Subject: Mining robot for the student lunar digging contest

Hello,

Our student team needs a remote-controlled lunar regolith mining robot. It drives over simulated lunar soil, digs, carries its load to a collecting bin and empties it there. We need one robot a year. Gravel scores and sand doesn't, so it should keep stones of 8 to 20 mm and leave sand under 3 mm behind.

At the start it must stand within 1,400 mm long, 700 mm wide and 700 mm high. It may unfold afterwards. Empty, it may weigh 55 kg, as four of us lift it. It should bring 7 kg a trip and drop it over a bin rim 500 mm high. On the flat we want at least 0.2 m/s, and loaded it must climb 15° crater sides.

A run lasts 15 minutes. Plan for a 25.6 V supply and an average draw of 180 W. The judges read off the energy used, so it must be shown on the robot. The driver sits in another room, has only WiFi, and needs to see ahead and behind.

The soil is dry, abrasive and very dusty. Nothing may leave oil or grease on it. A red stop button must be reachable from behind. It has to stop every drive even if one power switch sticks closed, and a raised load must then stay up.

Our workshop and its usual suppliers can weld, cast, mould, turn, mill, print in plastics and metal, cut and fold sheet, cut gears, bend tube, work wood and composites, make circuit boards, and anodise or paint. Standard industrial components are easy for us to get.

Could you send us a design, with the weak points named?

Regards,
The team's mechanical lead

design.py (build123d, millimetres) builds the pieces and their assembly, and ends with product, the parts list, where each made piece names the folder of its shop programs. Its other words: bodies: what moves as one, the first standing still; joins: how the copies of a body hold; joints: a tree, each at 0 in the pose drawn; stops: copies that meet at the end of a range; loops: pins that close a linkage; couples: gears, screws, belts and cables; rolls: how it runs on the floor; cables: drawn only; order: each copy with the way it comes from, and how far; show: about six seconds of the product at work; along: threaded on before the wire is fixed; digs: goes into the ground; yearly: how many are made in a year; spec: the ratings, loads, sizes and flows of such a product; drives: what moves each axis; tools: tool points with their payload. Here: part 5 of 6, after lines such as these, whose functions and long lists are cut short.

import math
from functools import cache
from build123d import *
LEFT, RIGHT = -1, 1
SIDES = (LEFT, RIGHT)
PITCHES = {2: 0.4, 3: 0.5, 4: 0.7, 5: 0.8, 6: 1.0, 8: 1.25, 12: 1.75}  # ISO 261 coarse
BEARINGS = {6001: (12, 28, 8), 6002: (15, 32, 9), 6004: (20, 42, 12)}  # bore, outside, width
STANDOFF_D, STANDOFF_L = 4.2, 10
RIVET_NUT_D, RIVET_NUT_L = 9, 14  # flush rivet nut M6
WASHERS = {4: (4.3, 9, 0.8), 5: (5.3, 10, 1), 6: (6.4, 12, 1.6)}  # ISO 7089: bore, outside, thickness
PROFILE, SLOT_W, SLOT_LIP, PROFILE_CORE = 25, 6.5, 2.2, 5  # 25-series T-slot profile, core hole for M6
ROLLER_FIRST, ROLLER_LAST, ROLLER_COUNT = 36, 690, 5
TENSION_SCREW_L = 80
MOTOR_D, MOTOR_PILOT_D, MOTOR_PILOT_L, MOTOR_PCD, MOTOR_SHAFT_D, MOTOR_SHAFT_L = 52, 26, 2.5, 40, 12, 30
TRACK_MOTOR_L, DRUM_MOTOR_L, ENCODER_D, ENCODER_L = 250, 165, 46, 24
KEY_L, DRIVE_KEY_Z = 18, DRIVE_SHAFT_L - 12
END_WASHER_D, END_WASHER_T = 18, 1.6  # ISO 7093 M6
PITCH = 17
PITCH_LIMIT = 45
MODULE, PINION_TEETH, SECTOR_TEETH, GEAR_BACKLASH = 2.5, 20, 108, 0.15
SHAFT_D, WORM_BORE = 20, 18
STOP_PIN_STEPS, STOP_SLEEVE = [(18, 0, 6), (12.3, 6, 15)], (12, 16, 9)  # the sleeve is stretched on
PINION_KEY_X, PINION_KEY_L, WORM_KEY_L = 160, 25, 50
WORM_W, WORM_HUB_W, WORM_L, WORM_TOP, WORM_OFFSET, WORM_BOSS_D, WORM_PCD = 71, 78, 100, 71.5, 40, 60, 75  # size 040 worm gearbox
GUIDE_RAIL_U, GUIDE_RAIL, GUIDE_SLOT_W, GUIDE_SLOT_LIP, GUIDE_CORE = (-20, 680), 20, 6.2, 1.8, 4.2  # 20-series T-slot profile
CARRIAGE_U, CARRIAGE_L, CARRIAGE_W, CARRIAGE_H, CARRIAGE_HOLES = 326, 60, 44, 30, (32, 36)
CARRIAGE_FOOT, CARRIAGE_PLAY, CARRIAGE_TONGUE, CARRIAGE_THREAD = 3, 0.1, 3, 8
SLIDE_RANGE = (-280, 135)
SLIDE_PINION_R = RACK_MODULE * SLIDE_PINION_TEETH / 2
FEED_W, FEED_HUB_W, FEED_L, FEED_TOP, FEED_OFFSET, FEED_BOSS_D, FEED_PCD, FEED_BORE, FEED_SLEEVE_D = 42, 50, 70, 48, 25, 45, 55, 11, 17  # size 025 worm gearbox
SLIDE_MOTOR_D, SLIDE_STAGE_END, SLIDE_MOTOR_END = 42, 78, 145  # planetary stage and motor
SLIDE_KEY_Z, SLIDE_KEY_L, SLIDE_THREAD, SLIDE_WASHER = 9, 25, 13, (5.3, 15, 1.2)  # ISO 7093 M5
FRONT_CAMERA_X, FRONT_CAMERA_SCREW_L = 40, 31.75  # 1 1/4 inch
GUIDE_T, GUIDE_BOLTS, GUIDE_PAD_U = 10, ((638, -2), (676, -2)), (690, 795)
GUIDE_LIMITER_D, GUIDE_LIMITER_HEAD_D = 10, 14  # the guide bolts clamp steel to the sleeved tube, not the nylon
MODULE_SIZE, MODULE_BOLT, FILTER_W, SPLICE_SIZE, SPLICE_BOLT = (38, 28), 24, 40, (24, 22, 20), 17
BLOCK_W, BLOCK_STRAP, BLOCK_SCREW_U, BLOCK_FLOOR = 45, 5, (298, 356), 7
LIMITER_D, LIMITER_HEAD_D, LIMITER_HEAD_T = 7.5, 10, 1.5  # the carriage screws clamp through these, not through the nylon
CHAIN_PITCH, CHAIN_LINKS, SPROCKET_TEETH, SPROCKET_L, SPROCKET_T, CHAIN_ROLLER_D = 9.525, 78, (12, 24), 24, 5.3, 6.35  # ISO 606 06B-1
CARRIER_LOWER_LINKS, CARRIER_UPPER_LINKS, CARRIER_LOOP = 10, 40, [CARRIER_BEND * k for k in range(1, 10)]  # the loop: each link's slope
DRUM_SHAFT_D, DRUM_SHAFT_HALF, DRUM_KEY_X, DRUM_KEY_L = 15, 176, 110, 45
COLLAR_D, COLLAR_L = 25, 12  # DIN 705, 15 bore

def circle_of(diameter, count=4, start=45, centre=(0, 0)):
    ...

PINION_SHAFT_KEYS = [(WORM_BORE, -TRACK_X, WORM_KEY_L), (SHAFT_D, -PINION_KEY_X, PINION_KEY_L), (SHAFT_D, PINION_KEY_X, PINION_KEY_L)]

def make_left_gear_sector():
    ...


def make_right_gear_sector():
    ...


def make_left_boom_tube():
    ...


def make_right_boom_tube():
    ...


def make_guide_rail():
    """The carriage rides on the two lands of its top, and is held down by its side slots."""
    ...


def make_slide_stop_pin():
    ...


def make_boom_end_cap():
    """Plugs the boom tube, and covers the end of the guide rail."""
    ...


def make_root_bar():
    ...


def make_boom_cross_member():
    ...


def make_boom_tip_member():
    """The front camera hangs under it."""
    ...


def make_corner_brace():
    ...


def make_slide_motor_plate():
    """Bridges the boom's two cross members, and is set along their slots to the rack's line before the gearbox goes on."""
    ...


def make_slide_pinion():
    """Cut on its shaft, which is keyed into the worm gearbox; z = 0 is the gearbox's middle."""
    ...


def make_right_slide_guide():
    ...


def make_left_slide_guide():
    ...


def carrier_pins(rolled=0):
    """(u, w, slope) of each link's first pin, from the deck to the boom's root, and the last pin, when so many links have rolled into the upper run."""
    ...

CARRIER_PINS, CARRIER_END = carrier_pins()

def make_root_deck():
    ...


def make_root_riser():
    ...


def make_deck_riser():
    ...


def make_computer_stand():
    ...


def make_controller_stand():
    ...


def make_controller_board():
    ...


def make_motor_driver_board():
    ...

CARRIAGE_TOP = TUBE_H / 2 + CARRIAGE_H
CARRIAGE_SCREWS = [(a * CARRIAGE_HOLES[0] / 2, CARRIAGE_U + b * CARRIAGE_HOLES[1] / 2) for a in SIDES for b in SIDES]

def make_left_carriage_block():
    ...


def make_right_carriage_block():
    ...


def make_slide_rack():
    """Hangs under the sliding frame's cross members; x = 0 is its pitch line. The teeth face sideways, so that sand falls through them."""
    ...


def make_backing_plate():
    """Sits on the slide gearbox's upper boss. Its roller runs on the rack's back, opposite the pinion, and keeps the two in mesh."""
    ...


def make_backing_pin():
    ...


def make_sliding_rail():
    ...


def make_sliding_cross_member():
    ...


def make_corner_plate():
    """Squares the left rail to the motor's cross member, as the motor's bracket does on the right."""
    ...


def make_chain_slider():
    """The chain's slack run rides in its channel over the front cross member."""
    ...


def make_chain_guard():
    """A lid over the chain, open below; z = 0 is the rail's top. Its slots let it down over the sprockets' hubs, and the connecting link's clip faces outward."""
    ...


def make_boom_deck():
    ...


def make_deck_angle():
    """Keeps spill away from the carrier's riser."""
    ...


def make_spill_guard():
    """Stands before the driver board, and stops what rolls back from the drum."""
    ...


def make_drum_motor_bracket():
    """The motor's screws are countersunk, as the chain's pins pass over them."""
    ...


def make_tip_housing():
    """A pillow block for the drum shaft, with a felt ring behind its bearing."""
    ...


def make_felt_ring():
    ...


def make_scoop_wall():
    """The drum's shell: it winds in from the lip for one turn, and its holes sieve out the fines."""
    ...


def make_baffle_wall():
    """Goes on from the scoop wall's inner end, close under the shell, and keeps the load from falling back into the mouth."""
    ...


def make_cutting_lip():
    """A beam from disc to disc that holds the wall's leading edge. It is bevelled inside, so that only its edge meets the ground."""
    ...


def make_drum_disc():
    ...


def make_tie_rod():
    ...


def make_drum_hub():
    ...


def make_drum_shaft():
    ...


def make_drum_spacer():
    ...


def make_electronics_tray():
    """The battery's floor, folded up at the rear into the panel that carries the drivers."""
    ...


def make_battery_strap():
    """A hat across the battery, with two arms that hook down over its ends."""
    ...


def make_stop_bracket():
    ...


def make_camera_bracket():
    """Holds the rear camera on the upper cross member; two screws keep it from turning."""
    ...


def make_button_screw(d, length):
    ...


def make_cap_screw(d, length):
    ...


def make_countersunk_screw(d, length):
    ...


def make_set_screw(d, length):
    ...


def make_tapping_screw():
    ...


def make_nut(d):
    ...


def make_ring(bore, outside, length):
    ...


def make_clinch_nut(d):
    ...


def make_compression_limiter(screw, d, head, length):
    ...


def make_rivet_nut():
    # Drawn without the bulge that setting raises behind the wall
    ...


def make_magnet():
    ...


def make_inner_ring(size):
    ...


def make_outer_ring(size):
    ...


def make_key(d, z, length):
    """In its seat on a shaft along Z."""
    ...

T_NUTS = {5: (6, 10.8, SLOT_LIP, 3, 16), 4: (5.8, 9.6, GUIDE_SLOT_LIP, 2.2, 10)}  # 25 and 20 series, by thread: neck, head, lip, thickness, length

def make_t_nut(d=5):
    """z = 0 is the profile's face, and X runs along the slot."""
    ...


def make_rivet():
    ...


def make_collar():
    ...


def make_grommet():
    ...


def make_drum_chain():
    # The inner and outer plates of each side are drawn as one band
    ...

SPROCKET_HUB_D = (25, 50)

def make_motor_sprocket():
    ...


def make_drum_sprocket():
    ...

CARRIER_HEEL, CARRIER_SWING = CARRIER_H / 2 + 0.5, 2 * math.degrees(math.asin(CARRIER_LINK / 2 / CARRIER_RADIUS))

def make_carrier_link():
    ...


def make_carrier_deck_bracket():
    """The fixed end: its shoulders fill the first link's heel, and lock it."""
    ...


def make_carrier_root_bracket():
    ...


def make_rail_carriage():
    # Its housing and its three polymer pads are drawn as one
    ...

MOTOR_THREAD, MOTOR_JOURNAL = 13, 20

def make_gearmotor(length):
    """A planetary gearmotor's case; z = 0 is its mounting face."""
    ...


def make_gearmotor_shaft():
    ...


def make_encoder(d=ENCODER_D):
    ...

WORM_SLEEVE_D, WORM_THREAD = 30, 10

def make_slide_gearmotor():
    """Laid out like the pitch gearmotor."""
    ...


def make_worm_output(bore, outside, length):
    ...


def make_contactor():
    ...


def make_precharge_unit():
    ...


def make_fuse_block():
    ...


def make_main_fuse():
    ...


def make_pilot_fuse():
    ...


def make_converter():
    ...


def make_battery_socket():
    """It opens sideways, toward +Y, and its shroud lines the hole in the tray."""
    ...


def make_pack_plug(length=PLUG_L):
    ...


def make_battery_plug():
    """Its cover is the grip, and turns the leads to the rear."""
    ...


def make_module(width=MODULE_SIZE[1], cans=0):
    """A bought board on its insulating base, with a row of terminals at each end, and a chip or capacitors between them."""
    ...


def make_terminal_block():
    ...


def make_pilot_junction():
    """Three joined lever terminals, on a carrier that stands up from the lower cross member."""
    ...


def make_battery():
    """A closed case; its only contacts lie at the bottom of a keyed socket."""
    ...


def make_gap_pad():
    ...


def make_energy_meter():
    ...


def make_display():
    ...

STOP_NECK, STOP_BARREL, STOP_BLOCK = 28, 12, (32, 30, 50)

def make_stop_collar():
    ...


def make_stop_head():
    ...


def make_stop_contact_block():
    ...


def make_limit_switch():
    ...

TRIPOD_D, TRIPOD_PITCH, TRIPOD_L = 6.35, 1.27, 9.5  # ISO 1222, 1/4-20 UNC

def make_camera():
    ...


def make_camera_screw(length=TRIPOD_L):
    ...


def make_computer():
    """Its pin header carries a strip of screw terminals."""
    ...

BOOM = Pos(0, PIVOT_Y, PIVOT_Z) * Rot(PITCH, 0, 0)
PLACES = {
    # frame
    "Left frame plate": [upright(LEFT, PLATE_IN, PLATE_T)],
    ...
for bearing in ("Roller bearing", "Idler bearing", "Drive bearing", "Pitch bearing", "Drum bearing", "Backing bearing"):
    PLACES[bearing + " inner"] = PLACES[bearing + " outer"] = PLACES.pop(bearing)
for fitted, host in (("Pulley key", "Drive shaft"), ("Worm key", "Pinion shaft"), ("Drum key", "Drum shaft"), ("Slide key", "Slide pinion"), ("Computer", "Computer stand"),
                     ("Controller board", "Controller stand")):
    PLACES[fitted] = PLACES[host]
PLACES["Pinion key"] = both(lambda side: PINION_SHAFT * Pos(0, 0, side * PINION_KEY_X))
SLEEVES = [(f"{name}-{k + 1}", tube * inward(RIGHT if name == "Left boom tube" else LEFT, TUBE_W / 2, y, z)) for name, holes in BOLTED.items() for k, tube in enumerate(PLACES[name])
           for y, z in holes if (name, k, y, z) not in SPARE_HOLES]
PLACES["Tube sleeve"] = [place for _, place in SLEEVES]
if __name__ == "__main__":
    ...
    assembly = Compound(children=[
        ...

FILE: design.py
        PLACES["Left gear sector"][0] * make_left_gear_sector(),  # Left gear sector-1
        PLACES["Right gear sector"][0] * make_right_gear_sector(),  # Right gear sector-1
        *[place * make_set_screw(4, 10) for place in PLACES["Sector set screw"]],  # Sector set screw
        *[place * make_ring(*WASHERS[6]) for place in PLACES["Sector washer"]],  # Sector washer
        *[place * make_button_screw(6, 35) for place in PLACES["Sector screw"]],  # Sector screw
        PLACES["Left boom tube"][0] * make_left_boom_tube(),  # Left boom tube-1
        PLACES["Right boom tube"][0] * make_right_boom_tube(),  # Right boom tube-1
        *[place * make_grommet() for place in PLACES["Tube grommet"]],  # Tube grommet
        *[place * make_guide_rail() for place in PLACES["Guide rail"]],  # Guide rail
        *[place * make_t_nut(4) for place in PLACES["Guide rail T-nut"]],  # Guide rail T-nut
        *[place * make_button_screw(4, 6) for place in PLACES["Guide rail screw"]],  # Guide rail screw
        *[place * make_slide_stop_pin() for place in PLACES["Slide stop pin"]],  # Slide stop pin
        *[place * make_t_nut(4) for place in PLACES["Slide stop T-nut"]],  # Slide stop T-nut
        *[place * make_ring(*STOP_SLEEVE) for place in PLACES["Slide stop sleeve"]],  # Slide stop sleeve
        *[place * make_button_screw(4, 16) for place in PLACES["Slide stop screw"]],  # Slide stop screw
        *[place * make_boom_end_cap() for place in PLACES["Boom end cap"]],  # Boom end cap
        PLACES["Root bar"][0] * make_root_bar(),  # Root bar-1
        PLACES["Boom cross member"][0] * make_boom_cross_member(),  # Boom cross member-1
        PLACES["Boom tip member"][0] * make_boom_tip_member(),  # Boom tip member-1
        *[place * make_button_screw(6, 40) for place in PLACES["Boom member screw"]],  # Boom member screw
        *[place * make_corner_brace() for place in PLACES["Corner brace"]],  # Corner brace
        *[place * make_rivet_nut() for place in PLACES["Brace nut"]],  # Brace nut
        *[place * make_button_screw(6, 16) for place in PLACES["Brace bolt"]],  # Brace bolt
        *[place * make_t_nut() for place in PLACES["Brace T-nut"]],  # Brace T-nut
        *[place * make_button_screw(5, 10) for place in PLACES["Brace screw"]],  # Brace screw
        *[place * make_countersunk_screw(6, 45) for place in PLACES["Root bar screw"]],  # Root bar screw
        PLACES["Front camera"][0] * make_camera(),  # Front camera-1
        PLACES["Front camera screw"][0] * make_camera_screw(FRONT_CAMERA_SCREW_L),  # Front camera screw-1
        PLACES["Slide gearmotor"][0] * make_slide_gearmotor(),  # Slide gearmotor-1
        PLACES["Slide worm output"][0] * make_worm_output(FEED_BORE, FEED_SLEEVE_D, FEED_HUB_W),  # Slide worm output-1
        PLACES["Slide pinion"][0] * make_slide_pinion(),  # Slide pinion-1
        PLACES["Slide key"][0] * make_key(FEED_BORE, SLIDE_KEY_Z, SLIDE_KEY_L),  # Slide key-1
        PLACES["Slide pinion washer"][0] * make_ring(*SLIDE_WASHER),  # Slide pinion washer-1
        PLACES["Slide pinion screw"][0] * make_button_screw(5, 12),  # Slide pinion screw-1
        PLACES["Slide encoder"][0] * make_encoder(SLIDE_MOTOR_D - 4),  # Slide encoder-1
        *[place * make_cap_screw(5, 16) for place in PLACES["Slide motor screw"]],  # Slide motor screw
        PLACES["Slide motor plate"][0] * make_slide_motor_plate(),  # Slide motor plate-1
        *[place * make_t_nut() for place in PLACES["Motor plate T-nut"]],  # Motor plate T-nut
        *[place * make_countersunk_screw(5, 14) for place in PLACES["Motor plate screw"]],  # Motor plate screw

        PLACES["Backing plate"][0] * make_backing_plate(),  # Backing plate-1
        *[place * make_button_screw(5, 12) for place in PLACES["Backing screw"]],  # Backing screw
        PLACES["Backing pin"][0] * make_backing_pin(),  # Backing pin-1
        PLACES["Backing bearing inner"][0] * make_inner_ring(6001),  # Backing bearing inner-1
        PLACES["Backing bearing outer"][0] * make_outer_ring(6001),  # Backing bearing outer-1
        PLACES["Backing washer"][0] * make_ring(6.4, END_WASHER_D, END_WASHER_T),  # Backing washer-1
        PLACES["Backing bolt"][0] * make_button_screw(6, 30),  # Backing bolt-1
        PLACES["Backing nut"][0] * make_nut(6),  # Backing nut-1
        *[place * make_limit_switch() for place in PLACES["Limit switch"]],  # Limit switch
        *[place * make_cap_screw(2, 8) for place in PLACES["Limit switch screw"]],  # Limit switch screw
        PLACES["Left slide guide"][0] * make_left_slide_guide(),  # Left slide guide-1
        PLACES["Right slide guide"][0] * make_right_slide_guide(),  # Right slide guide-1
        *[place * make_compression_limiter(6, GUIDE_LIMITER_D, GUIDE_LIMITER_HEAD_D, GUIDE_T - LIMITER_HEAD_T) for place in PLACES["Guide limiter"]],  # Guide limiter
        *[place * make_button_screw(6, 45) for place in PLACES["Guide bolt"]],  # Guide bolt
        *[place * make_nut(6) for place in PLACES["Guide nut"]],  # Guide nut
        PLACES["Root deck"][0] * make_root_deck(),  # Root deck-1
        *[place * make_button_screw(5, 12) for place in PLACES["Root deck screw"]],  # Root deck screw
        PLACES["Encoder receiver"][0] * make_module(),  # Encoder receiver-1
        PLACES["Root terminal block"][0] * make_terminal_block(),  # Root terminal block-1
        *[place * make_button_screw(4, 14) for place in PLACES["Root module bolt"]],  # Root module bolt
        *[place * make_nut(4) for place in PLACES["Root module nut"]],  # Root module nut
        PLACES["Computer stand"][0] * make_computer_stand(),  # Computer stand-1
        PLACES["Controller stand"][0] * make_controller_stand(),  # Controller stand-1
        *[place * make_button_screw(4, 14) for place in PLACES["Stand bolt"]],  # Stand bolt
        *[place * make_nut(4) for place in PLACES["Stand nut"]],  # Stand nut
        *[place * make_tapping_screw() for place in PLACES["Board screw"]],  # Board screw
        PLACES["Root riser"][0] * make_root_riser(),  # Root riser-1
        PLACES["Deck riser"][0] * make_deck_riser(),  # Deck riser-1
        *[place * make_button_screw(4, 20) for place in PLACES["Riser bolt"]],  # Riser bolt
        *[place * make_nut(4) for place in PLACES["Riser nut"]],  # Riser nut
        PLACES["Carrier root bracket"][0] * make_carrier_root_bracket(),  # Carrier root bracket-1
        *[place * make_carrier_link() for place in PLACES["Carrier link"]],  # Carrier link
        PLACES["Carrier deck bracket"][0] * make_carrier_deck_bracket(),  # Carrier deck bracket-1
        *[place * make_button_screw(4, 16) for place in PLACES["Carrier bolt"]],  # Carrier bolt
        *[place * make_nut(4) for place in PLACES["Carrier nut"]],  # Carrier nut
        PLACES["Left carriage block"][0] * make_left_carriage_block(),  # Left carriage block-1
        PLACES["Right carriage block"][0] * make_right_carriage_block(),  # Right carriage block-1
        *[place * make_compression_limiter(5, LIMITER_D, LIMITER_HEAD_D, BLOCK_FLOOR) for place in PLACES["Compression limiter"]],  # Compression limiter
        *[place * make_cap_screw(5, 16) for place in PLACES["Carriage screw"]],  # Carriage screw
        PLACES["Slide rack"][0] * make_slide_rack(),  # Slide rack-1
        *[place * make_t_nut() for place in PLACES["Rack T-nut"]],  # Rack T-nut
        *[place * make_button_screw(5, 22) for place in PLACES["Rack screw"]],  # Rack screw
        PLACES["Limit magnet"][0] * make_magnet(),  # Limit magnet-1
        *[place * make_sliding_rail() for place in PLACES["Sliding rail"]],  # Sliding rail
        *[place * make_sliding_cross_member() for place in PLACES["Sliding cross member"]],  # Sliding cross member
        *[place * make_ring(6.4, END_WASHER_D, END_WASHER_T) for place in PLACES["Sliding frame washer"]],  # Sliding frame washer
        *[place * make_button_screw(6, 40) for place in PLACES["Sliding frame screw"]],  # Sliding frame screw
        *[place * make_t_nut() for place in PLACES["Rail T-nut"]],  # Rail T-nut
        *[place * make_t_nut() for place in PLACES["Bracket T-nut"]],  # Bracket T-nut
        PLACES["Corner plate"][0] * make_corner_plate(),  # Corner plate-1
        *[place * make_t_nut() for place in PLACES["Corner T-nut"]],  # Corner T-nut
        *[place * make_button_screw(5, 8) for place in PLACES["Corner screw"]],  # Corner screw
        PLACES["Chain slider"][0] * make_chain_slider(),  # Chain slider-1
        PLACES["Slider T-nut"][0] * make_t_nut(),  # Slider T-nut-1
        PLACES["Slider screw"][0] * make_button_screw(5, 16),  # Slider screw-1
        PLACES["Chain guard"][0] * make_chain_guard(),  # Chain guard-1
        *[place * make_t_nut() for place in PLACES["Chain guard T-nut"]],  # Chain guard T-nut
        *[place * make_button_screw(5, 10) for place in PLACES["Chain guard screw"]],  # Chain guard screw
        *[place * make_button_screw(5, 12) for place in PLACES["Block screw"]],  # Block screw
        *[place * make_button_screw(6, 50) for place in PLACES["Block bolt"]],  # Block bolt
        *[place * make_nut(6) for place in PLACES["Block nut"]],  # Block nut
        PLACES["Boom deck"][0] * make_boom_deck(),  # Boom deck-1
        *[place * make_button_screw(5, 8) for place in PLACES["Deck screw"]],  # Deck screw
        *[place * make_ring(3, STANDOFF_D, STANDOFF_L) for place in PLACES["Deck standoff"]],  # Deck standoff
        PLACES["Deck angle"][0] * make_deck_angle(),  # Deck angle-1
        PLACES["Spill guard"][0] * make_spill_guard(),  # Spill guard-1
        PLACES["Encoder sender"][0] * make_module(),  # Encoder sender-1
        PLACES["Supply filter"][0] * make_module(FILTER_W, 3),  # Supply filter-1
        PLACES["Motor terminal block"][0] * make_terminal_block(),  # Motor terminal block-1
        *[place * make_button_screw(4, 12) for place in PLACES["Deck bolt"]],  # Deck bolt
        *[place * make_nut(4) for place in PLACES["Deck nut"]],  # Deck nut
        PLACES["Camera"][0] * make_camera(),  # Camera-1
        PLACES["Camera screw"][0] * make_camera_screw(),  # Camera screw-1
        PLACES["Camera bracket"][0] * make_camera_bracket(),  # Camera bracket-1
        *[place * make_button_screw(5, 10) for place in PLACES["Camera bracket screw"]],  # Camera bracket screw
        PLACES["Drum motor bracket"][0] * make_drum_motor_bracket(),  # Drum motor bracket-1
        *[place * make_button_screw(5, 12) for place in PLACES["Bracket screw"]],  # Bracket screw
        PLACES["Drum gearmotor"][0] * make_gearmotor(DRUM_MOTOR_L),  # Drum gearmotor-1
        PLACES["Drum gearmotor shaft"][0] * make_gearmotor_shaft(),  # Drum gearmotor shaft-1
        PLACES["Drum encoder"][0] * make_encoder(),  # Drum encoder-1
        *[place * make_countersunk_screw(5, 16) for place in PLACES["Drum motor screw"]],  # Drum motor screw
        PLACES["Motor sprocket"][0] * make_motor_sprocket(),  # Motor sprocket-1
        PLACES["Sprocket set screw"][0] * make_set_screw(5, 6),  # Sprocket set screw-1
        PLACES["Drum chain"][0] * make_drum_chain(),  # Drum chain-1
        *[place * make_tip_housing() for place in PLACES["Tip housing"]],  # Tip housing
        *[place * make_cap_screw(5, 16) for place in PLACES["Tip housing screw"]],  # Tip housing screw
        *[place * make_felt_ring() for place in PLACES["Felt ring"]],  # Felt ring
        PLACES["Drum shaft"][0] * make_drum_shaft(),  # Drum shaft-1
        PLACES["Drum sprocket"][0] * make_drum_sprocket(),  # Drum sprocket-1
        *[place * make_drum_spacer() for place in PLACES["Drum spacer"]],  # Drum spacer
        *[place * make_collar() for place in PLACES["Drum collar"]],  # Drum collar
        *[place * make_set_screw(5, 5) for place in PLACES["Collar set screw"]],  # Collar set screw
        *[place * make_drum_hub() for place in PLACES["Drum hub"]],  # Drum hub
        *[place * make_button_screw(5, 10) for place in PLACES["Drum hub screw"]],  # Drum hub screw
        *[place * make_drum_disc() for place in PLACES["Drum disc"]],  # Drum disc
        PLACES["Scoop wall"][0] * make_scoop_wall(),  # Scoop wall-1
        PLACES["Baffle wall"][0] * make_baffle_wall(),  # Baffle wall-1
        PLACES["Cutting lip"][0] * make_cutting_lip(),  # Cutting lip-1
        *[place * make_clinch_nut(4) for place in PLACES["Lip nut"]],  # Lip nut
        *[place * make_countersunk_screw(4, 8) for place in PLACES["Lip screw"]],  # Lip screw
        *[place * make_rivet() for place in PLACES["Lip rivet"]],  # Lip rivet
        *[place * make_tie_rod() for place in PLACES["Tie rod"]],  # Tie rod
        *[place * make_button_screw(4, 12) for place in PLACES["Tie rod screw"]],  # Tie rod screw
        PLACES["Electronics tray"][0] * make_electronics_tray(),  # Electronics tray-1
        *[place * make_button_screw(5, 8) for place in PLACES["Tray screw"]],  # Tray screw
        *[place * make_t_nut() for place in PLACES["Frame T-nut"]],  # Frame T-nut
        *[place * make_ring(3, STANDOFF_D, STANDOFF_L) for place in PLACES["Tray standoff"]],  # Tray standoff
        *[place * make_motor_driver_board() for place in PLACES["Motor driver board"]],  # Motor driver board
        *[place * make_gap_pad() for place in PLACES["Gap pad"]],  # Gap pad
        *[place * make_button_screw(3, 6) for place in PLACES["Driver screw"]],  # Driver screw
        *[place * make_grommet() for place in PLACES["Grommet"]],  # Grommet
        PLACES["Battery socket"][0] * make_battery_socket(),  # Battery socket-1
        PLACES["Battery plug"][0] * make_battery_plug(),  # Battery plug-1
        PLACES["Main fuse"][0] * make_main_fuse(),  # Main fuse-1
        PLACES["Pilot fuse"][0] * make_pilot_fuse(),  # Pilot fuse-1
        PLACES["Pilot junction"][0] * make_pilot_junction(),  # Pilot junction-1
        *[place * make_button_screw(5, 10) for place in PLACES["Junction screw"]],  # Junction screw
        PLACES["Converter"][0] * make_converter(),  # Converter-1
        *[place * make_button_screw(4, 16) for place in PLACES["Converter bolt"]],  # Converter bolt
        *[place * make_nut(4) for place in PLACES["Converter nut"]],  # Converter nut
        PLACES["Contactor"][0] * make_contactor(),  # Contactor-1
        PLACES["Fuse block"][0] * make_fuse_block(),  # Fuse block-1
        PLACES["Precharge unit"][0] * make_precharge_unit(),  # Precharge unit-1
        PLACES["Battery"][0] * make_battery(),  # Battery-1
        PLACES["Battery strap"][0] * make_battery_strap(),  # Battery strap-1
        PLACES["Pack plug"][0] * make_pack_plug(),  # Pack plug-1
        *[place * make_button_screw(4, 12) for place in PLACES["Bay bolt"]],  # Bay bolt
        *[place * make_nut(4) for place in PLACES["Bay nut"]],  # Bay nut
        PLACES["Energy meter"][0] * make_energy_meter(),  # Energy meter-1
        PLACES["Meter display"][0] * make_display(),  # Meter display-1
        *[place * make_button_screw(5, 10) for place in PLACES["Meter screw"]],  # Meter screw
        PLACES["Stop bracket"][0] * make_stop_bracket(),  # Stop bracket-1
        *[place * make_button_screw(5, 10) for place in PLACES["Stop bracket screw"]],  # Stop bracket screw
        PLACES["Stop button collar"][0] * make_stop_collar(),  # Stop button collar-1
        PLACES["Stop button"][0] * make_stop_head(),  # Stop button-1
        PLACES["Stop contact block"][0] * make_stop_contact_block(),  # Stop contact block-1
        *[place * make_inner_ring(6001) for place in PLACES["Roller bearing inner"]],  # Roller bearing inner
        *[place * make_outer_ring(6001) for place in PLACES["Roller bearing outer"]],  # Roller bearing outer
        *[place * make_inner_ring(6002) for place in PLACES["Idler bearing inner"]],  # Idler bearing inner
        *[place * make_outer_ring(6002) for place in PLACES["Idler bearing outer"]],  # Idler bearing outer
        *[place * make_inner_ring(6002) for place in PLACES["Drive bearing inner"]],  # Drive bearing inner
        *[place * make_outer_ring(6002) for place in PLACES["Drive bearing outer"]],  # Drive bearing outer
        *[place * make_inner_ring(6004) for place in PLACES["Pitch bearing inner"]],  # Pitch bearing inner
        *[place * make_outer_ring(6004) for place in PLACES["Pitch bearing outer"]],  # Pitch bearing outer
        *[place * make_inner_ring(6002) for place in PLACES["Drum bearing inner"]],  # Drum bearing inner
        *[place * make_outer_ring(6002) for place in PLACES["Drum bearing outer"]],  # Drum bearing outer
        *[place * make_key(15, DRIVE_KEY_Z, KEY_L) for place in PLACES["Pulley key"]],  # Pulley key
        PLACES["Worm key"][0] * make_key(*PINION_SHAFT_KEYS[0]),  # Worm key-1
        PLACES["Drum key"][0] * make_key(DRUM_SHAFT_D, DRUM_KEY_X, DRUM_KEY_L),  # Drum key-1
        *[place * make_rail_carriage() for place in PLACES["Rail carriage"]],  # Rail carriage
        PLACES["Computer"][0] * make_computer(),  # Computer-1
        PLACES["Controller board"][0] * make_controller_board(),  # Controller board-1
        *[place * make_key(SHAFT_D, 0, PINION_KEY_L) for place in PLACES["Pinion key"]],  # Pinion key
    ])


# ================================================================ the product
# What is open to the sand runs without grease: the gear sectors and the rack are hard-anodised and have a dry MoS2 film, the carriages have polymer pads, and the chain is waxed.
# Through bolts have lock nuts. Every screw that goes into a metal thread, set screws and the idlers' thin nuts too, is set with medium-strength thread lock.
CATALOGUE = {
    "CLINCH M4": ["Lip nut"],
    "CLINCH M5": ["Drive housing nut"],
    "INSERT M4x8": ["Idler insert"],
    "ISO10511 M4": ["Deck nut", "Bay nut", "Stand nut", "Riser nut", "Carrier nut", "Root module nut", "Converter nut"],
    "ISO7040 M6": ["Frame nut", "Post nut", "Return block nut", "Guide nut", "Pitch stop nut", "Torque pin nut", "Block nut", "Backing nut"],
    "ISO10642 M4x8": ["Lip screw"],
    "ISO10642 M5x14": ["Motor plate screw"],
    "ISO10642 M5x16": ["Track motor screw", "Drum motor screw"],
    "ISO10642 M6x20": ["Gusset bolt"],
    "ISO10642 M6x45": ["Root bar screw"],
    "ISO4026 M4x10": ["Sector set screw"],
    "ISO4026 M5x5": ["Collar set screw"],
    "ISO4026 M5x6": ["Sprocket set screw"],
    "ISO4026 M6x8": ["Pinion set screw"],
    "ISO4035 M12": ["Idler clamp nut"],
    "ISO4762 M2x8": ["Limit switch screw"],
    "ISO4762 M5x16": ["Tip housing screw", "Drive housing screw", "Carriage screw", "Slide motor screw"],
    "ISO7089 M12": ["Idler clamp washer"],
    "ISO7089 M4": ["Idler cup washer"],
    "ISO7089 M6": ["Sector washer"],
    "ISO7380 M3x10": ["Angle sensor screw"],
    "ISO7380 M3x6": ["Driver screw"],
    "ISO7380 M4x10": ["Pulley flange screw"],
    "ISO7380 M4x12": ["Deck bolt", "Tie rod screw", "Bay bolt", "Idler cup screw", "Post cap screw"],
    "ISO7380 M4x14": ["Stand bolt", "Root module bolt"],
    "ISO7380 M4x16": ["Carrier bolt", "Slide stop screw", "Converter bolt"],
    "ISO7380 M4x20": ["Riser bolt"],
    "ISO7380 M4x6": ["Guide rail screw"],
    "ISO7380 M5x10": ["Drum hub screw", "Meter screw", "Stop bracket screw", "Brace screw", "Junction screw", "Chain guard screw", "Camera bracket screw"],
    "ISO7380 M5x12": ["Root deck screw", "Block screw", "Bracket screw", "Slide pinion screw", "Backing screw"],
    "ISO7380 M5x16": ["Slider screw"],
    "ISO7380 M5x22": ["Rack screw"],
    "ISO7380 M5x8": ["Deck screw", "Tray screw", "Corner screw"],
    "ISO7380 M6x12": ["Worm gearmotor screw"],
    "ISO7380 M6x14": ["Bearing flange screw"],
    "ISO7380 M6x16": ["Axle screw", "Idler end screw", "Pulley end screw", "Return axle screw", "Brace bolt"],
    "ISO7380 M6x20": ["Cross member screw"],
    "ISO7380 M6x30": ["Pitch stop bolt", "Backing bolt"],
    "ISO7380 M6x35": ["Sector screw"],
    "ISO7380 M6x40": ["Frame bolt", "Post bolt", "Boom member screw", "Sliding frame screw"],
    "ISO7380 M6x45": ["Stub screw", "Guide bolt", "Return post screw"],
    "ISO7380 M6x50": ["Return block bolt", "Block bolt"],
    "ISO7380 M6x55": ["Torque pin bolt"],
    "ISO7380 M8x16": ["Shaft end screw", "Pivot end screw"],
    "MAGNET 6x3": ["Limit magnet"],
    "RIVET 3x4.5": ["Lip rivet"],
    "STANDOFF M3x10": ["Deck standoff", "Tray standoff"],
    "TAPPING 2.2x6.5": ["Board screw"],
}
MADE = {
    ("aluminium 6061-T6", "aluminium"): [
        "Left frame plate", "Right frame plate", "Left gusset", "Right gusset", "Return block", "Return post", "Post cap", "Channel stay", "Drive housing", "Bearing spacer", "Idler spacer", "Pulley spacer", "Drive pulley",
        "Inner pulley flange", "Outer pulley flange", "Bearing flange", "Pivot spacer", "Slide stop pin", "Root bar", "Drum motor bracket", "Tip housing",
        "Drum spacer", "Drum hub", "Tie rod", "Tube sleeve", "Post insert", "Torque arm", "Magnet holder", "Corner plate", "Backing plate"],
    ("aluminium 6061-T6", "#2a2b2d paint"): ["Root deck", "Slide motor plate"],
    ("aluminium 6063-T6", "aluminium"): [
        "Cross member", "Rear stub", "Left rear post", "Right rear post", "Middle post", "Front post", "Upper beam", "Left boom tube", "Right boom tube", "Sliding rail",
        "Sliding cross member", "Deck angle", "Guide rail", "Camera bracket"],
    ("aluminium 6063-T6", "#55585a paint"): ["Boom cross member", "Boom tip member", "Corner brace"],
    ("aluminium 5052-H32", "aluminium"): ["Left roller channel", "Right roller channel", "Scoop wall", "Baffle wall", "Battery strap", "Stop bracket", "Spill guard"],
    ("aluminium 5052-H32", "#55585a paint"): ["Boom deck", "Drum disc"],
    ("aluminium 5052-H32", "#2a2b2d paint"): ["Electronics tray"],
    ("aluminium 7075-T6", "aluminium"): ["Roller axle", "Return axle", "Left gear sector", "Right gear sector", "Slide rack"],
    ("steel C45", "steel"): ["Idler axle", "Drive shaft", "Pinion shaft", "Pinion", "Pivot shaft", "Pitch stop pin", "Torque pin", "Drum shaft", "Slide pinion", "Backing pin"],
    ("stainless steel 304", "stainless steel"): ["Cutting lip"],
    ("acetal (POM)", "black plastic"): ["Roller"],
    ("PA12", "white plastic"): ["Front idler", "Idler cup", "Left slide guide", "Right slide guide"],
    ("PA12", "black plastic"): ["Left carriage block", "Right carriage block", "Computer stand", "Controller stand", "Root riser", "Deck riser", "Boom end cap", "Chain slider", "Chain guard"],
    ("fabric", "black fabric"): ["Drive cover"],
    ("felt", "grey felt"): ["Felt ring"],
    ("FR4", "#8c1c1c plastic"): ["Motor driver board"],
    ("FR4", "#16304f plastic"): ["Controller board"],
}


def thread(d, start, end, male=False, pitch=None):
    return {"male": male, "d": d, "pitch": pitch or PITCHES[d], "from": list(start), "to": list(end)}


def face_threads(pcd, d):
    return [thread(d, (x, y, 0), (x, y, -MOTOR_THREAD)) for x, y in circle_of(pcd, start=0)]


def bought(name, finish, grams, material="steel", threads=None, **words):
    return {"bought": name, "finish": finish, "material": material, "grams": grams, **({"threads": threads} if threads else {}), **words}


TRACK_MOTOR = "DC motor 24 V 100 W with 52 mm planetary gearhead 76:1, encoder and suppression capacitors"
DRUM_GEARMOTOR = "DC motor 24 V 80 W with 52 mm planetary gearhead 76:1, encoder and suppression capacitors"
SLIDE_GEARMOTOR = "DC motor 24 V 40 W with 42 mm planetary stage 6:1, self-locking size 025 worm gearhead 60:1, encoder and suppression capacitors"
WORM_GEARMOTOR = "DC motor 24 V 60 W with 52 mm planetary stage 10:1, self-locking size 040 worm gearhead 60:1 and suppression capacitors"
CARRIER_SET = "cable carrier chain 11 x 20, 20 mm pitch, 38 bend radius, no back-bend, for 1 m unsupported, with a fixed and a pivoting end bracket"
STOP_SET = "emergency stop button 22 mm, latching, 40 mm head"
METER_SET = "energy meter 60 V 60 A with 16 x 2 display"
XT90_SET = "XT90 right-angle panel connector pair, 90 A"
T_NUT, SMALL_T_NUT = (bought(f"T-slot nut M{d}, {series} series", "zinc steel", grams, threads=[thread(d, (0, 0, -0.6), (0, 0, -sum(T_NUTS[d][2:4])))])
                      for d, series, grams in ((5, PROFILE, 4), (4, GUIDE_RAIL, 2)))
RIVET_NUT = bought("flush rivet nut M6, knurled, for a 9 hole", "zinc steel", 3, threads=[thread(6, (0, 0, 0), (0, 0, -RIVET_NUT_L))])
BEARING_SIZES = {"Roller bearing": 6001, "Idler bearing": 6002, "Drive bearing": 6002, "Drum bearing": 6002, "Pitch bearing": 6004, "Backing bearing": 6001}
RING_GRAMS = {6001: (7, 15), 6002: (10, 20), 6004: (24, 45)}  # inner; outer with balls and seals
END_WASHER = bought("large washer ISO 7093 M6", "zinc steel", 3)
BOUGHT = {
    **{f"{name} {ring}": bought(f"ball bearing {size}-2RS, sealed both sides", "steel", grams, "bearing steel 100Cr6")
       for name, size in BEARING_SIZES.items() for ring, grams in zip(("inner", "outer"), RING_GRAMS[size])},
    "Left track belt": bought("double-sided timing belt HTD 2080-D8M-85, 8 mm pitch", "black rubber", 1100, "rubber"),
    "Right track belt": bought("double-sided timing belt HTD 2152-D8M-85, 8 mm pitch", "black rubber", 1135, "rubber"),
    "Track gearmotor": bought(TRACK_MOTOR, "stainless steel", 1800, threads=face_threads(MOTOR_PCD, 5)),
    "Track gearmotor shaft": bought(TRACK_MOTOR, "steel", 45),
    "Track encoder": bought(TRACK_MOTOR, "black plastic", 35, "ABS"),
    "Drum gearmotor": bought(DRUM_GEARMOTOR, "stainless steel", 1350, threads=face_threads(MOTOR_PCD, 5)),
    "Drum gearmotor shaft": bought(DRUM_GEARMOTOR, "steel", 45),
    "Drum encoder": bought(DRUM_GEARMOTOR, "black plastic", 35, "ABS"),
    "Slide gearmotor": bought(SLIDE_GEARMOTOR, "dark grey paint", 1200, "aluminium A380",
                              [thread(5, (x, y, way * FEED_W / 2), (x, y, way * (FEED_W / 2 - WORM_THREAD))) for way in SIDES for x, y in circle_of(FEED_PCD)]),
    "Slide worm output": bought(SLIDE_GEARMOTOR, "steel", 50),
    "Slide encoder": bought(SLIDE_GEARMOTOR, "black plastic", 25, "ABS"),
    "Pitch worm gearmotor": bought(WORM_GEARMOTOR, "dark grey paint", 2800, "aluminium A380", [thread(6, (x, y, WORM_W / 2), (x, y, WORM_W / 2 - WORM_THREAD)) for x, y in circle_of(WORM_PCD)]),
    "Pitch worm output": bought(WORM_GEARMOTOR, "steel", 260),
    "Rail carriage": bought("dry-running linear bearing for 20 x 20 T-slot profile, 60 long, with three UHMW-PE pads", "#6a2420 paint", 115, "HDPE",
                            [thread(5, (x, u, CARRIAGE_H), (x, u, CARRIAGE_H - CARRIAGE_THREAD)) for x, u in CARRIAGE_SCREWS]),
    "Compression limiter": bought("headed compression limiter for M5, knurled, 7.5 x 8.5", "zinc steel", 2),
    "Guide limiter": bought("headed compression limiter for M6, knurled, 10 x 10", "zinc steel", 4),
    "Pivot shim": bought("shim rings DIN 988 20 x 28, a pack of 0.1 to 1", "steel", 2),
    "Pivot magnet": bought("encoder magnet 6 x 3, NdFeB, magnetised across its diameter", "nickel", 0.6),
    "Drum chain": bought("roller chain 06B-1, 78 links", "steel", 300),
    "Motor sprocket": bought("sprocket 06B-1, 12 teeth, 12 bore with keyway", "steel", 90,
                             threads=[thread(5, (-SPROCKET_HUB_D[0] / 2, 0, SPROCKET_L / 2), (-MOTOR_SHAFT_D / 2, 0, SPROCKET_L / 2))]),
    "Drum sprocket": bought("sprocket 06B-1, 24 teeth, 15 bore with keyway", "steel", 440),
    "Drum collar": bought("shaft collar 15 bore", "zinc steel", 28, threads=[thread(5, (COLLAR_D / 2, 0, COLLAR_L / 2), (DRUM_SHAFT_D / 2, 0, COLLAR_L / 2))]),
    **{name: bought(CARRIER_SET, "#2c2c2e plastic", 3, "PA6") for name in ("Carrier link", "Carrier root bracket", "Carrier deck bracket")},
    "Pulley key": bought("parallel key DIN 6885 5 x 5 x 18", "steel", 3),
    "Drum key": bought("parallel key DIN 6885 5 x 5 x 45", "steel", 9),
    "Pinion key": bought("parallel key DIN 6885 6 x 6 x 25", "steel", 7),
    "Worm key": bought("parallel key DIN 6885 6 x 6 x 50", "steel", 14),
    "Slide key": bought("parallel key DIN 6885 4 x 4 x 25", "steel", 3),
    "Tensioning screw": bought("socket cap screw DIN 912 M8 x 80, threaded up to the head", "zinc steel", 32, threads=[thread(8, (0, 0, 0), (0, 0, -TENSION_SCREW_L), True)]),
    "Drive circlip": bought("circlip DIN 472 32 x 1.2", "blackened steel", 2, "spring steel", flexible=True),
    "Idler end washer": END_WASHER, "Pulley end washer": END_WASHER, "Return axle washer": END_WASHER, "Sliding frame washer": END_WASHER, "Backing washer": END_WASHER,
    **{name: bought("large washer ISO 7093 M8", "zinc steel", 6) for name in ("Shaft end washer", "Pivot end washer")},
    "Slide pinion washer": bought("large washer ISO 7093 M5", "zinc steel", 1.5),
    **{name: bought("polyurethane bush 12 x 16 x 9, 90 Shore A", "black rubber", 1, "TPU") for name in ("Pitch stop sleeve", "Torque pin sleeve", "Slide stop sleeve")},
    **{f"{name} T-nut": T_NUT for name in ("Rail", "Bracket", "Frame", "Corner", "Slider", "Brace", "Motor plate", "Rack", "Chain guard")},
    "Guide rail T-nut": SMALL_T_NUT, "Slide stop T-nut": SMALL_T_NUT, "Gusset nut": RIVET_NUT, "Brace nut": RIVET_NUT,
    **{name: bought("black duct tape, 50 wide", "black plastic", grams, "PVC") for name, grams in (("Cover tape", 4), ("Front tape", 1))},
    **{name: bought("rubber grommet 15 bore for a 20 hole", "black rubber", 2, "rubber") for name in ("Grommet", "Tube grommet")},
    "Battery": bought("LiFePO4 battery 25.6 V 12 Ah with 40 A protection board (BMS), thermistor, 50 A fuse and recessed XT90 socket", "black plastic", 2700, "ABS"),
    "Pack plug": bought("XT90 cable connector, 90 A", "#d8b830 plastic", 8, "PA6"),
    "Gap pad": bought("self-adhesive thermal gap pad 25 x 25 x 10, 6 W/mK", "grey rubber", 20, "silicone"),
    "Battery socket": bought(XT90_SET, "#d8b830 plastic", 10, "PA6"),
    "Battery plug": bought(XT90_SET, "#d8b830 plastic", 8, "PA6"),
    "Main fuse": bought("MIDI fuse 40 A in its holder", "#d07a28 plastic", 45, "PA6"),
    "Pilot fuse": bought("blade fuse 2 A in its holder", "#8fae98 plastic", 20, "PA6"),
    "Pilot junction": bought("lever terminal block, 3 joined ways, 32 A, on its carrier", "#d0603c plastic", 15, "PA6"),
    **{name: bought("terminal block, 2 poles, 24 A", finish, 15, "PA6") for name, finish in (("Root terminal block", "#e06a3c plastic"), ("Motor terminal block", "#c8bcc8 plastic"))},
    "Supply filter": bought("DC supply filter module 50 V 10 A with screw terminals", "#7fb0a8 plastic", 35, "FR4"),
    "Encoder sender": bought("RS-422 line transmitter module, 2 channels, 3.3 V 0.05 W", "#1f7a48 plastic", 12, "FR4"),
    "Encoder receiver": bought("RS-422 line receiver module, 2 channels, 3.3 V 0.05 W", "#1f7a60 plastic", 12, "FR4"),
    "Contactor": bought("contactor 24 V 80 A with coil diode", "black plastic", 190, "PBT-GF30"),
    "Precharge unit": bought("precharge unit 24 V: 10 ohm 25 W resistor with blocking diode, and a 1 A contactor output delayed 0.5 s", "black plastic", 60, "PBT-GF30"),
    "Fuse block": bought("fuse block with negative bus, 6 ways: two 10 A fuses, three 7.5 A and one 3 A", "black plastic", 150, "PBT-GF30"),
    "Converter": bought("DC-DC converter 24 V to 5 V 5 A with input fuse", "#1c2c50 paint", 70, "aluminium A380"),
    "Energy meter": bought(METER_SET, "#14181f plastic", 75, "ABS"),
    "Meter display": bought(METER_SET, "#c8f040 plastic", 5, "acrylic"),
    "Stop button": bought(STOP_SET, "#e02838 plastic", 15, "PC"),
    "Stop button collar": bought(STOP_SET, "chrome", 45, "zinc", [thread(22, (0, 0, 0), (0, 0, -STOP_BARREL), True, 1)]),
    # The contact block and the button's mounting nut are one piece here
    "Stop contact block": bought("stop switch contact block, normally closed, 10 A", "#c8643c plastic", 35, "PC", [thread(22, (0, 0, 0), (0, 0, -STOP_BARREL), False, 1)]),
    "Pitch angle sensor": bought("absolute magnetic encoder 12 bit, 3.3 V, in a flanged case", "black plastic", 15, "ABS"),
    "Limit switch": bought("reed limit switch, flanged, 0.5 A", "black plastic", 5, "ABS"),
    **{name: bought("USB camera 5 V 1 W, 30 mm case", finish, 45, "ABS", [thread(TRIPOD_D, (0, 0, 0), (0, 0, TRIPOD_L), False, TRIPOD_PITCH)])
       for name, finish in (("Camera", "grey plastic"), ("Front camera", "black plastic"))},
    "Front camera screw": bought("button head screw 1/4-20 UNC x 1 1/4", "zinc steel", 6, threads=[thread(TRIPOD_D, (0, 0, 0), (0, 0, -FRONT_CAMERA_SCREW_L), True, TRIPOD_PITCH)]),
    "Camera screw": bought("button head screw 1/4-20 UNC x 3/8", "zinc steel", 4, threads=[thread(TRIPOD_D, (0, 0, 0), (0, 0, -TRIPOD_L), True, TRIPOD_PITCH)]),
    "Computer": bought("Raspberry Pi 4 computer with WiFi and a screw terminal strip, 5 V 6 W", "#2f6b45 plastic", 70, "FR4"),
}
PIECES = {name: {"folder": name.lower().replace(" ", "_"), "material": material, "finish": finish} for (material, finish), names in MADE.items() for name in names}
PIECES |= {name: {"bought": size} for size, names in CATALOGUE.items() for name in names} | BOUGHT


def copies(*names):
    return [f"{name}-{k + 1}" for name in names for k in range(len(PLACES[name]))]


def share(index, count, *names):
    """The index-th of count equal lots of each piece's copies."""
    return [copy for name in names for copy in copies(name)[index * len(PLACES[name]) // count:(index + 1) * len(PLACES[name]) // count]]


def half(side, *names):
    return share(side == RIGHT, 2, *names)


def sleeves_in(*tubes):
    return [sleeve for sleeve, (tube, _) in zip(copies("Tube sleeve"), SLEEVES) if tube in tubes]


def place_of(copy):
    name, number = copy.rsplit("-", 1)
    return PLACES[name][int(number) - 1]


def xyz(vector):
    return [round(value, 5) + 0.0 for value in Vector(vector)]


def on_boom(x, u, w):
    return xyz((BOOM * Pos(x, u, w)).position)


HAND = {LEFT: "left", RIGHT: "right"}
ACROSS, ALONG, SQUARE = Vector(1, 0, 0), BOOM.y_axis.direction, BOOM.z_axis.direction
ROLLERS = [f"{HAND[side]} roller {k + 1}" for side in SIDES for k in range(ROLLER_COUNT)] + ["return roller"]
LINKS = [f"carrier link {k + 1}" for k in range(1, len(CARRIER_PINS))]
CARRIER_BODIES = ["sliding frame", *LINKS]  # the first link is locked in the deck bracket
RISER_FASTENERS = ("Riser bolt", "Riser nut", "Carrier bolt", "Carrier nut")
ROLLER_SIDES = [side for side in SIDES for _ in range(ROLLER_COUNT)] + [RIGHT]


def link_bends(rolled=0):
    slopes = [slope for _, _, slope in carrier_pins(rolled)[0]]
    return [slope - before for before, slope in zip(slopes, slopes[1:])]


def slid(links):
    """The slide goes twice as far as the carrier's loop rolls."""
    bends = list(zip(LINKS, link_bends(links), link_bends()))[1:-CARRIER_UPPER_LINKS // 2]
    return {"boom slide": round(CARRIER_END[0] - carrier_pins(links)[1][0], 2)} | {link: round(bend - drawn, 2) for link, bend, drawn in bends}


def stroke(start, end, seconds):
    """From one (links rolled, roll, pitch, drum) to the next, a link at a time."""
    count = abs(end[0] - start[0])
    poses = [[a + (b - a) * k / count for a, b in zip(start, end)] for k in range(1, count + 1)]
    return [{"move": slid(round(links)) | {"roll": roll, "boom pitch": pitch, "drum": drum}, "seconds": round(seconds / count, 2), "steady": True} for links, roll, pitch, drum in poses]


AS_DRAWN, STOWED, LOWERED, FILLED, RAISED = (0, 0, 0, 0), (-6, 300, 0, 0), (0, 300, -36, 360), (3, 300, -36, 1230), (0, 0, 12, 1230)  # it is carried mouth up
BODIES = {
    "frame": [],
    **{f"{HAND[side]} drive": half(side, "Track gearmotor shaft", "Drive shaft", "Drive bearing inner", "Bearing spacer", "Pulley spacer", "Pulley key", "Drive pulley", "Inner pulley flange",
                                  "Outer pulley flange", "Pulley flange screw", "Pulley end washer", "Pulley end screw") for side in SIDES},
    **{f"{HAND[side]} idler": half(side, "Front idler", "Idler bearing outer", "Idler insert", "Idler cup", "Idler cup washer", "Idler cup screw") for side in SIDES},
    **{name: share(k, len(ROLLERS), "Roller", "Roller bearing outer") for k, name in enumerate(ROLLERS)},
    "pinion shaft": copies("Pinion shaft", "Pinion", "Pinion key", "Pinion set screw", "Worm key", "Pitch worm output", "Shaft end washer", "Shaft end screw") + copies("Pitch bearing inner")[0::2],

    "boom": copies("Pivot shaft", "Pivot end washer", "Pivot end screw", "Magnet holder", "Pivot magnet", "Pivot shim", "Pivot spacer", "Left gear sector", "Right gear sector", "Sector set screw", "Sector washer", "Sector screw", "Left boom tube", "Right boom tube",
                   "Tube grommet", "Guide rail", "Guide rail T-nut", "Guide rail screw", "Slide stop pin", "Slide stop T-nut", "Slide stop sleeve", "Slide stop screw", "Root bar", "Root bar screw",
                   "Boom cross member", "Boom tip member", "Boom member screw", "Corner brace", "Brace nut", "Brace bolt", "Brace T-nut", "Brace screw", "Slide gearmotor",
                   "Slide motor plate", "Motor plate T-nut", "Motor plate screw", "Boom end cap", "Front camera", "Front camera screw",
                   "Encoder receiver", "Root terminal block", "Root module bolt", "Root module nut",
                   "Backing plate", "Backing screw", "Backing pin", "Backing bearing inner", "Backing washer", "Backing bolt", "Backing nut",
                   "Slide encoder", "Slide motor screw", "Limit switch", "Limit switch screw", "Left slide guide", "Right slide guide", "Guide limiter", "Guide bolt", "Guide nut", "Root deck",
                   "Root deck screw", "Computer stand", "Controller stand", "Stand bolt", "Stand nut", "Board screw", "Computer", "Controller board", "Root riser",
                   "Carrier root bracket") + share(0, 2, *RISER_FASTENERS) + copies("Pitch bearing inner")[1::2] + sleeves_in("Left boom tube-1", "Right boom tube-1"),
    "slide pinion": copies("Slide worm output", "Slide pinion", "Slide key", "Slide pinion washer", "Slide pinion screw"),
    "backing roller": copies("Backing bearing outer"),
    "sliding frame": ["Carrier link-1"] + copies("Rail carriage", "Left carriage block", "Right carriage block", "Carriage screw", "Slide rack", "Rack T-nut", "Rack screw", "Limit magnet", "Sliding rail",
                            "Spill guard", "Encoder sender", "Supply filter", "Motor terminal block",
                            "Compression limiter", "Sliding frame washer", "Corner plate", "Corner T-nut", "Corner screw", "Chain slider", "Slider T-nut", "Slider screw", "Chain guard", "Chain guard T-nut", "Chain guard screw",
                            "Sliding cross member", "Sliding frame screw", "Rail T-nut", "Bracket T-nut", "Block screw", "Block bolt", "Block nut", "Boom deck", "Deck screw", "Deck standoff", "Deck angle",
                            "Deck bolt", "Deck nut", "Drum motor bracket", "Bracket screw", "Drum gearmotor", "Drum encoder", "Drum motor screw",
                            "Drum chain", "Carrier deck bracket", "Tip housing", "Tip housing screw", "Felt ring", "Drum bearing outer",
                            "Deck riser") + share(1, 2, *RISER_FASTENERS) + share(4, 5, "Motor driver board", "Driver screw"),
    "drum motor": copies("Drum gearmotor shaft", "Motor sprocket", "Sprocket set screw"),
    "drum": copies("Drum shaft", "Drum key", "Drum sprocket", "Drum spacer", "Drum collar", "Collar set screw", "Drum bearing inner", "Drum hub", "Drum hub screw", "Drum disc",
                   "Scoop wall", "Baffle wall", "Cutting lip", "Lip rivet", "Lip nut", "Lip screw", "Tie rod", "Tie rod screw"),
    **{name: [link] for name, link in zip(LINKS, copies("Carrier link")[1:])},
}


def pressed(rings, hosts, how="press"):
    """Each ring in its host, equally many to a host."""
    return [[ring, hosts[k * len(hosts) // len(rings)], how] for k, ring in enumerate(rings)]


BLOCKS = copies("Left carriage block", "Right carriage block")
JOINS = [
    *pressed(copies("Roller bearing outer"), copies("Roller")), *pressed(copies("Roller bearing inner"), copies("Roller axle", "Return axle")),
    *pressed(copies("Idler bearing outer"), copies("Front idler")),
    *pressed(copies("Pitch bearing outer"), copies("Bearing flange")), *pressed(copies("Drum bearing outer"), copies("Tip housing")),
    *pressed(copies("Gusset nut"), ["Upper beam-1", "Front post-1", "Upper beam-2", "Front post-2"], "crimp"), *pressed(copies("Brace nut"), copies("Left boom tube", "Right boom tube"), "crimp"),
    *pressed(copies("Slide stop sleeve"), copies("Slide stop pin")), ["Return axle-1", "Return post-1", "press"], ["Backing bearing inner-1", "Backing pin-1", "press"],
    ["Battery plug-1", "Battery socket-1", "press"], ["Pack plug-1", "Battery-1", "press"],  # held by their sprung contacts, and pulled by hand
    *pressed(copies("Drive housing nut"), copies("Left frame plate", "Right frame plate")), *pressed(copies("Idler insert"), copies("Front idler")),
    *pressed(copies("Compression limiter"), BLOCKS),
    *pressed(copies("Guide limiter"), copies("Left slide guide", "Right slide guide")), *pressed(copies("Lip nut"), copies("Drum disc")),
    *pressed(copies("Boom end cap"), copies("Left boom tube", "Right boom tube")), ["Torque pin sleeve-1", "Torque pin-1", "press"],
    *[[pad, "Electronics tray-1", "glue"] for pad in copies("Gap pad")],
    *pressed(copies("Pitch stop sleeve"), copies("Pitch stop pin")), *pressed(copies("Tray standoff"), ["Electronics tray-1"]), *pressed(copies("Deck standoff"), ["Boom deck-1"]),
    ["Magnet holder-1", "Pivot shaft-1", "glue"], ["Pivot magnet-1", "Magnet holder-1", "glue"], ["Limit magnet-1", "Left carriage block-1", "glue"],
    *[[tape, held, "glue"] for tape in copies("Cover tape", "Front tape") for held in ("Left roller channel-1", "Drive cover-1")],
]


def hinge(name, base, moves, copy, axis=ACROSS, **words):
    return {"name": name, "type": "hinge", "on": base, "moves": moves, "at": xyz(place_of(copy).position), "axis": xyz(axis), **words}


JOINTS = [
    *[hinge(f"{HAND[side]} track", "frame", f"{HAND[side]} drive", *half(side, "Drive pulley"), -ACROSS) for side in SIDES],
    *[hinge(f"{HAND[side]} idler", "frame", f"{HAND[side]} idler", *half(side, "Front idler"), -ACROSS) for side in SIDES],
    *[hinge(name, "frame", name, roller, -ACROSS) for name, roller in zip(ROLLERS, copies("Roller"))],
    hinge("boom pitch", "frame", "boom", "Pivot shaft-1", range=[-PITCH_LIMIT - PITCH, PITCH_LIMIT - PITCH]),
    hinge("pinion shaft", "frame", "pinion shaft", "Pinion shaft-1"),
    {"name": "boom slide", "type": "slide", "on": "boom", "moves": "sliding frame", "at": on_boom(0, CARRIAGE_U, CARRIAGE_TOP), "axis": xyz(ALONG), "range": list(SLIDE_RANGE)},
    hinge("slide pinion", "boom", "slide pinion", "Slide pinion-1", SQUARE),
    hinge("backing roller", "boom", "backing roller", "Backing bearing outer-1", SQUARE),
    hinge("drum", "sliding frame", "drum", "Drum shaft-1"),
    hinge("drum motor", "sliding frame", "drum motor", "Motor sprocket-1"),
    # Each link's heel stops it at straight, so that the carrier's runs carry themselves.
    *[hinge(name, base, name, link, limp=True, range=[-bend, CARRIER_SWING - bend]) for name, base, link, bend in zip(LINKS, CARRIER_BODIES, copies("Carrier link")[1:], link_bends())],
]


def belted(follows, drive, wheel, driver, belt):
    return {"follows": follows, "drive": drive, "between": [wheel, driver], "belt": belt}


def on_track(side, follows, wheel):
    return belted(follows, f"{HAND[side]} track", wheel, *half(side, "Drive pulley"), f"{HAND[side].title()} track belt-1")


COUPLES = [
    *[on_track(side, f"{HAND[side]} idler", *half(side, "Front idler")) for side in SIDES],
    *[on_track(side, name, roller) for side, name, roller in zip(ROLLER_SIDES, ROLLERS, copies("Roller"))],
    {"follows": "pinion shaft", "drive": "boom pitch", "ratio": -SECTOR_TEETH / PINION_TEETH, "between": ["Pinion-1", "Left gear sector-1"]},
    {"follows": "slide pinion", "drive": "boom slide", "ratio": math.degrees(1 / SLIDE_PINION_R), "between": ["Slide pinion-1", "Slide rack-1"]},
    {"follows": "backing roller", "drive": "boom slide", "ratio": -math.degrees(2 / BEARINGS[6001][1]), "between": ["Backing bearing outer-1", "Slide rack-1"], "friction": True},
    belted("drum motor", "drum", "Motor sprocket-1", "Drum sprocket-1", "Drum chain-1"),
]

# Tracks: 0.24 N m x 76 x 0.65 at 52 rpm, 0.25 m/s. Pitch: 0.19 N m x 10 x 0.85 x 60 x 0.42 x 5.4 x 0.95 at 0.93 rpm.
# Slide: 0.07 N m x 6 x 0.9 x 60 x 0.36 x 0.95 on a radius of 13.5 at 15 rpm. Drum: 0.19 N m x 76 x 0.65 x 2 at 26 rpm.
DRIVES = [
    *[{"joint": f"{HAND[side]} track", "by": half(side, "Track gearmotor", "Track gearmotor shaft"), "rated": 11, "peak": 20, "speed": 312} for side in SIDES],
    {"joint": "boom pitch", "by": ["Pitch worm gearmotor-1", "Pitch worm output-1"], "rated": 200, "peak": 320, "speed": 5.5},
    {"joint": "boom slide", "by": ["Slide gearmotor-1", "Slide worm output-1"], "rated": 500, "peak": 900, "speed": 20},
    {"joint": "drum", "by": ["Drum gearmotor-1", "Drum gearmotor shaft-1"], "rated": 15, "peak": 20, "speed": 156},
]


# ---------------------------------------------------------------- order of assembly
def put(things, way=None, travel=80):
    things = [things] if isinstance(things, str) else things
    return [{"put": things, **({"from": xyz(way), "travel": travel} if way is not None else {})}]


def led(things, *moves):
    return [{"put": [things] if isinstance(things, str) else things, "path": [xyz(move) for move in moves]}]


def axially(things, travel=60, way=1):
    """Each copy comes in along its own Z; those that come from one side share a step."""
    lots = {}
    for copy in things:
        lots.setdefault(tuple(xyz(place_of(copy).z_axis.direction * way)), []).append(copy)
    return [step for direction, lot in lots.items() for step in put(lot, direction, travel)]


def radially(copy):
    return put(copy, place_of(copy).x_axis.direction, 20)


def rings(name, number, way, travel=60):
    return axially([f"{name} inner-{number}", f"{name} outer-{number}"], travel, way)


def group(name, *steps):
    return [{"group": name, "steps": [step for lot in steps for step in lot]}]


def tube_steps(tube):
    """A tube gets its sleeves and its rivet nuts."""
    return put(tube) + axially(sleeves_in(tube), 30, -1) + axially([nut for nut, host, how in JOINS if (host, how) == (tube, "crimp")], 30)


def fit_tube(tube, way):
    name = tube.lower().replace("-", " ")
    return group(name, tube_steps(tube)) + put(f"@{name}", way)


def wound(copy):
    # Belts are slipped on from the side with their tension off, the chain is closed by its link, and the carrier is laid in whole
    return [{"put": [copy], "in_place": "wound"}]


def flange_steps(side):
    steps = axially(half(side, "Drive housing nut"), 20)
    for k in (1, 2) if side == LEFT else (3, 4):
        steps += group(f"flange {k}", put(f"Bearing flange-{k}"), rings("Pitch bearing", k, -1)) + put(f"@flange {k}", ACROSS * side)
    return steps + axially(half(side, "Bearing flange screw"))


def drive_steps(side):
    n, out, hand = 1 + (side == RIGHT), ACROSS * side, HAND[side]
    clear, screws = (0, 0, 200) if side == LEFT else (0, -200, 0), share(2 * n - 2, 4, "Pulley flange screw")
    return [
        *led(half(side, "Track gearmotor", "Track gearmotor shaft", "Track encoder"), out * -32, clear), *axially(half(side, "Track motor screw")),
        *group(f"{hand} drive", put(f"Drive housing-{n}"), put(f"Drive shaft-{n}", -out, 130), rings("Drive bearing", 2 * n - 1, 1, 100), put(f"Bearing spacer-{n}", out, 100),
               rings("Drive bearing", 2 * n, 1), put(f"Drive circlip-{n}", out), put(f"Pulley spacer-{n}", out), radially(f"Pulley key-{n}")),
        *put(f"@{hand} drive", out, 150), *axially(half(side, "Drive housing screw"), 130),
        *group(f"{hand} pulley", put(f"Drive pulley-{n}"), put(f"Inner pulley flange-{n}", -out), axially(screws)),
        *put(f"@{hand} pulley", out, 120), *put(f"Pulley end washer-{n}", out), *put(f"Pulley end screw-{n}", out)]


def worm_steps():
    """The gearbox slides onto the shaft, and its arm over the pin."""
    return [*group("torque pin", put("Torque pin-1"), axially(["Torque pin sleeve-1"], 20)), *put("@torque pin", -ACROSS, 120), *axially(["Torque pin bolt-1"]), *axially(["Torque pin nut-1"], 100),
            *radially("Worm key-1"), *group("worm gearmotor", put(copies("Pitch worm gearmotor", "Pitch worm output")), axially(["Torque arm-1"]), axially(copies("Worm gearmotor screw"))),
            *put("@worm gearmotor", -ACROSS, 120)]


def side_frame_steps(side):
    n, out, hand = 1 + (side == RIGHT), ACROSS * side, HAND[side]
    return [*fit_tube(f"{hand.title()} rear post-1", out), *fit_tube(f"Upper beam-{n}", out), *fit_tube(f"Middle post-{n}", out), *fit_tube(f"Front post-{n}", (0, 1, 0)), *put(f"{hand.title()} gusset-1", -out),
            *axially(half(side, "Frame bolt", "Gusset bolt")), *axially(half(side, "Frame nut")), *put(f"{hand.title()} roller channel-1", out, 120), *axially(half(side, "Post bolt"), 45),
            *led(half(side, "Post nut"), out * 20, (0, 0, -100)), *(worm_steps() if side == LEFT else []), *axially([f"Shaft end washer-{n}"], 130), *axially([f"Shaft end screw-{n}"], 130)]
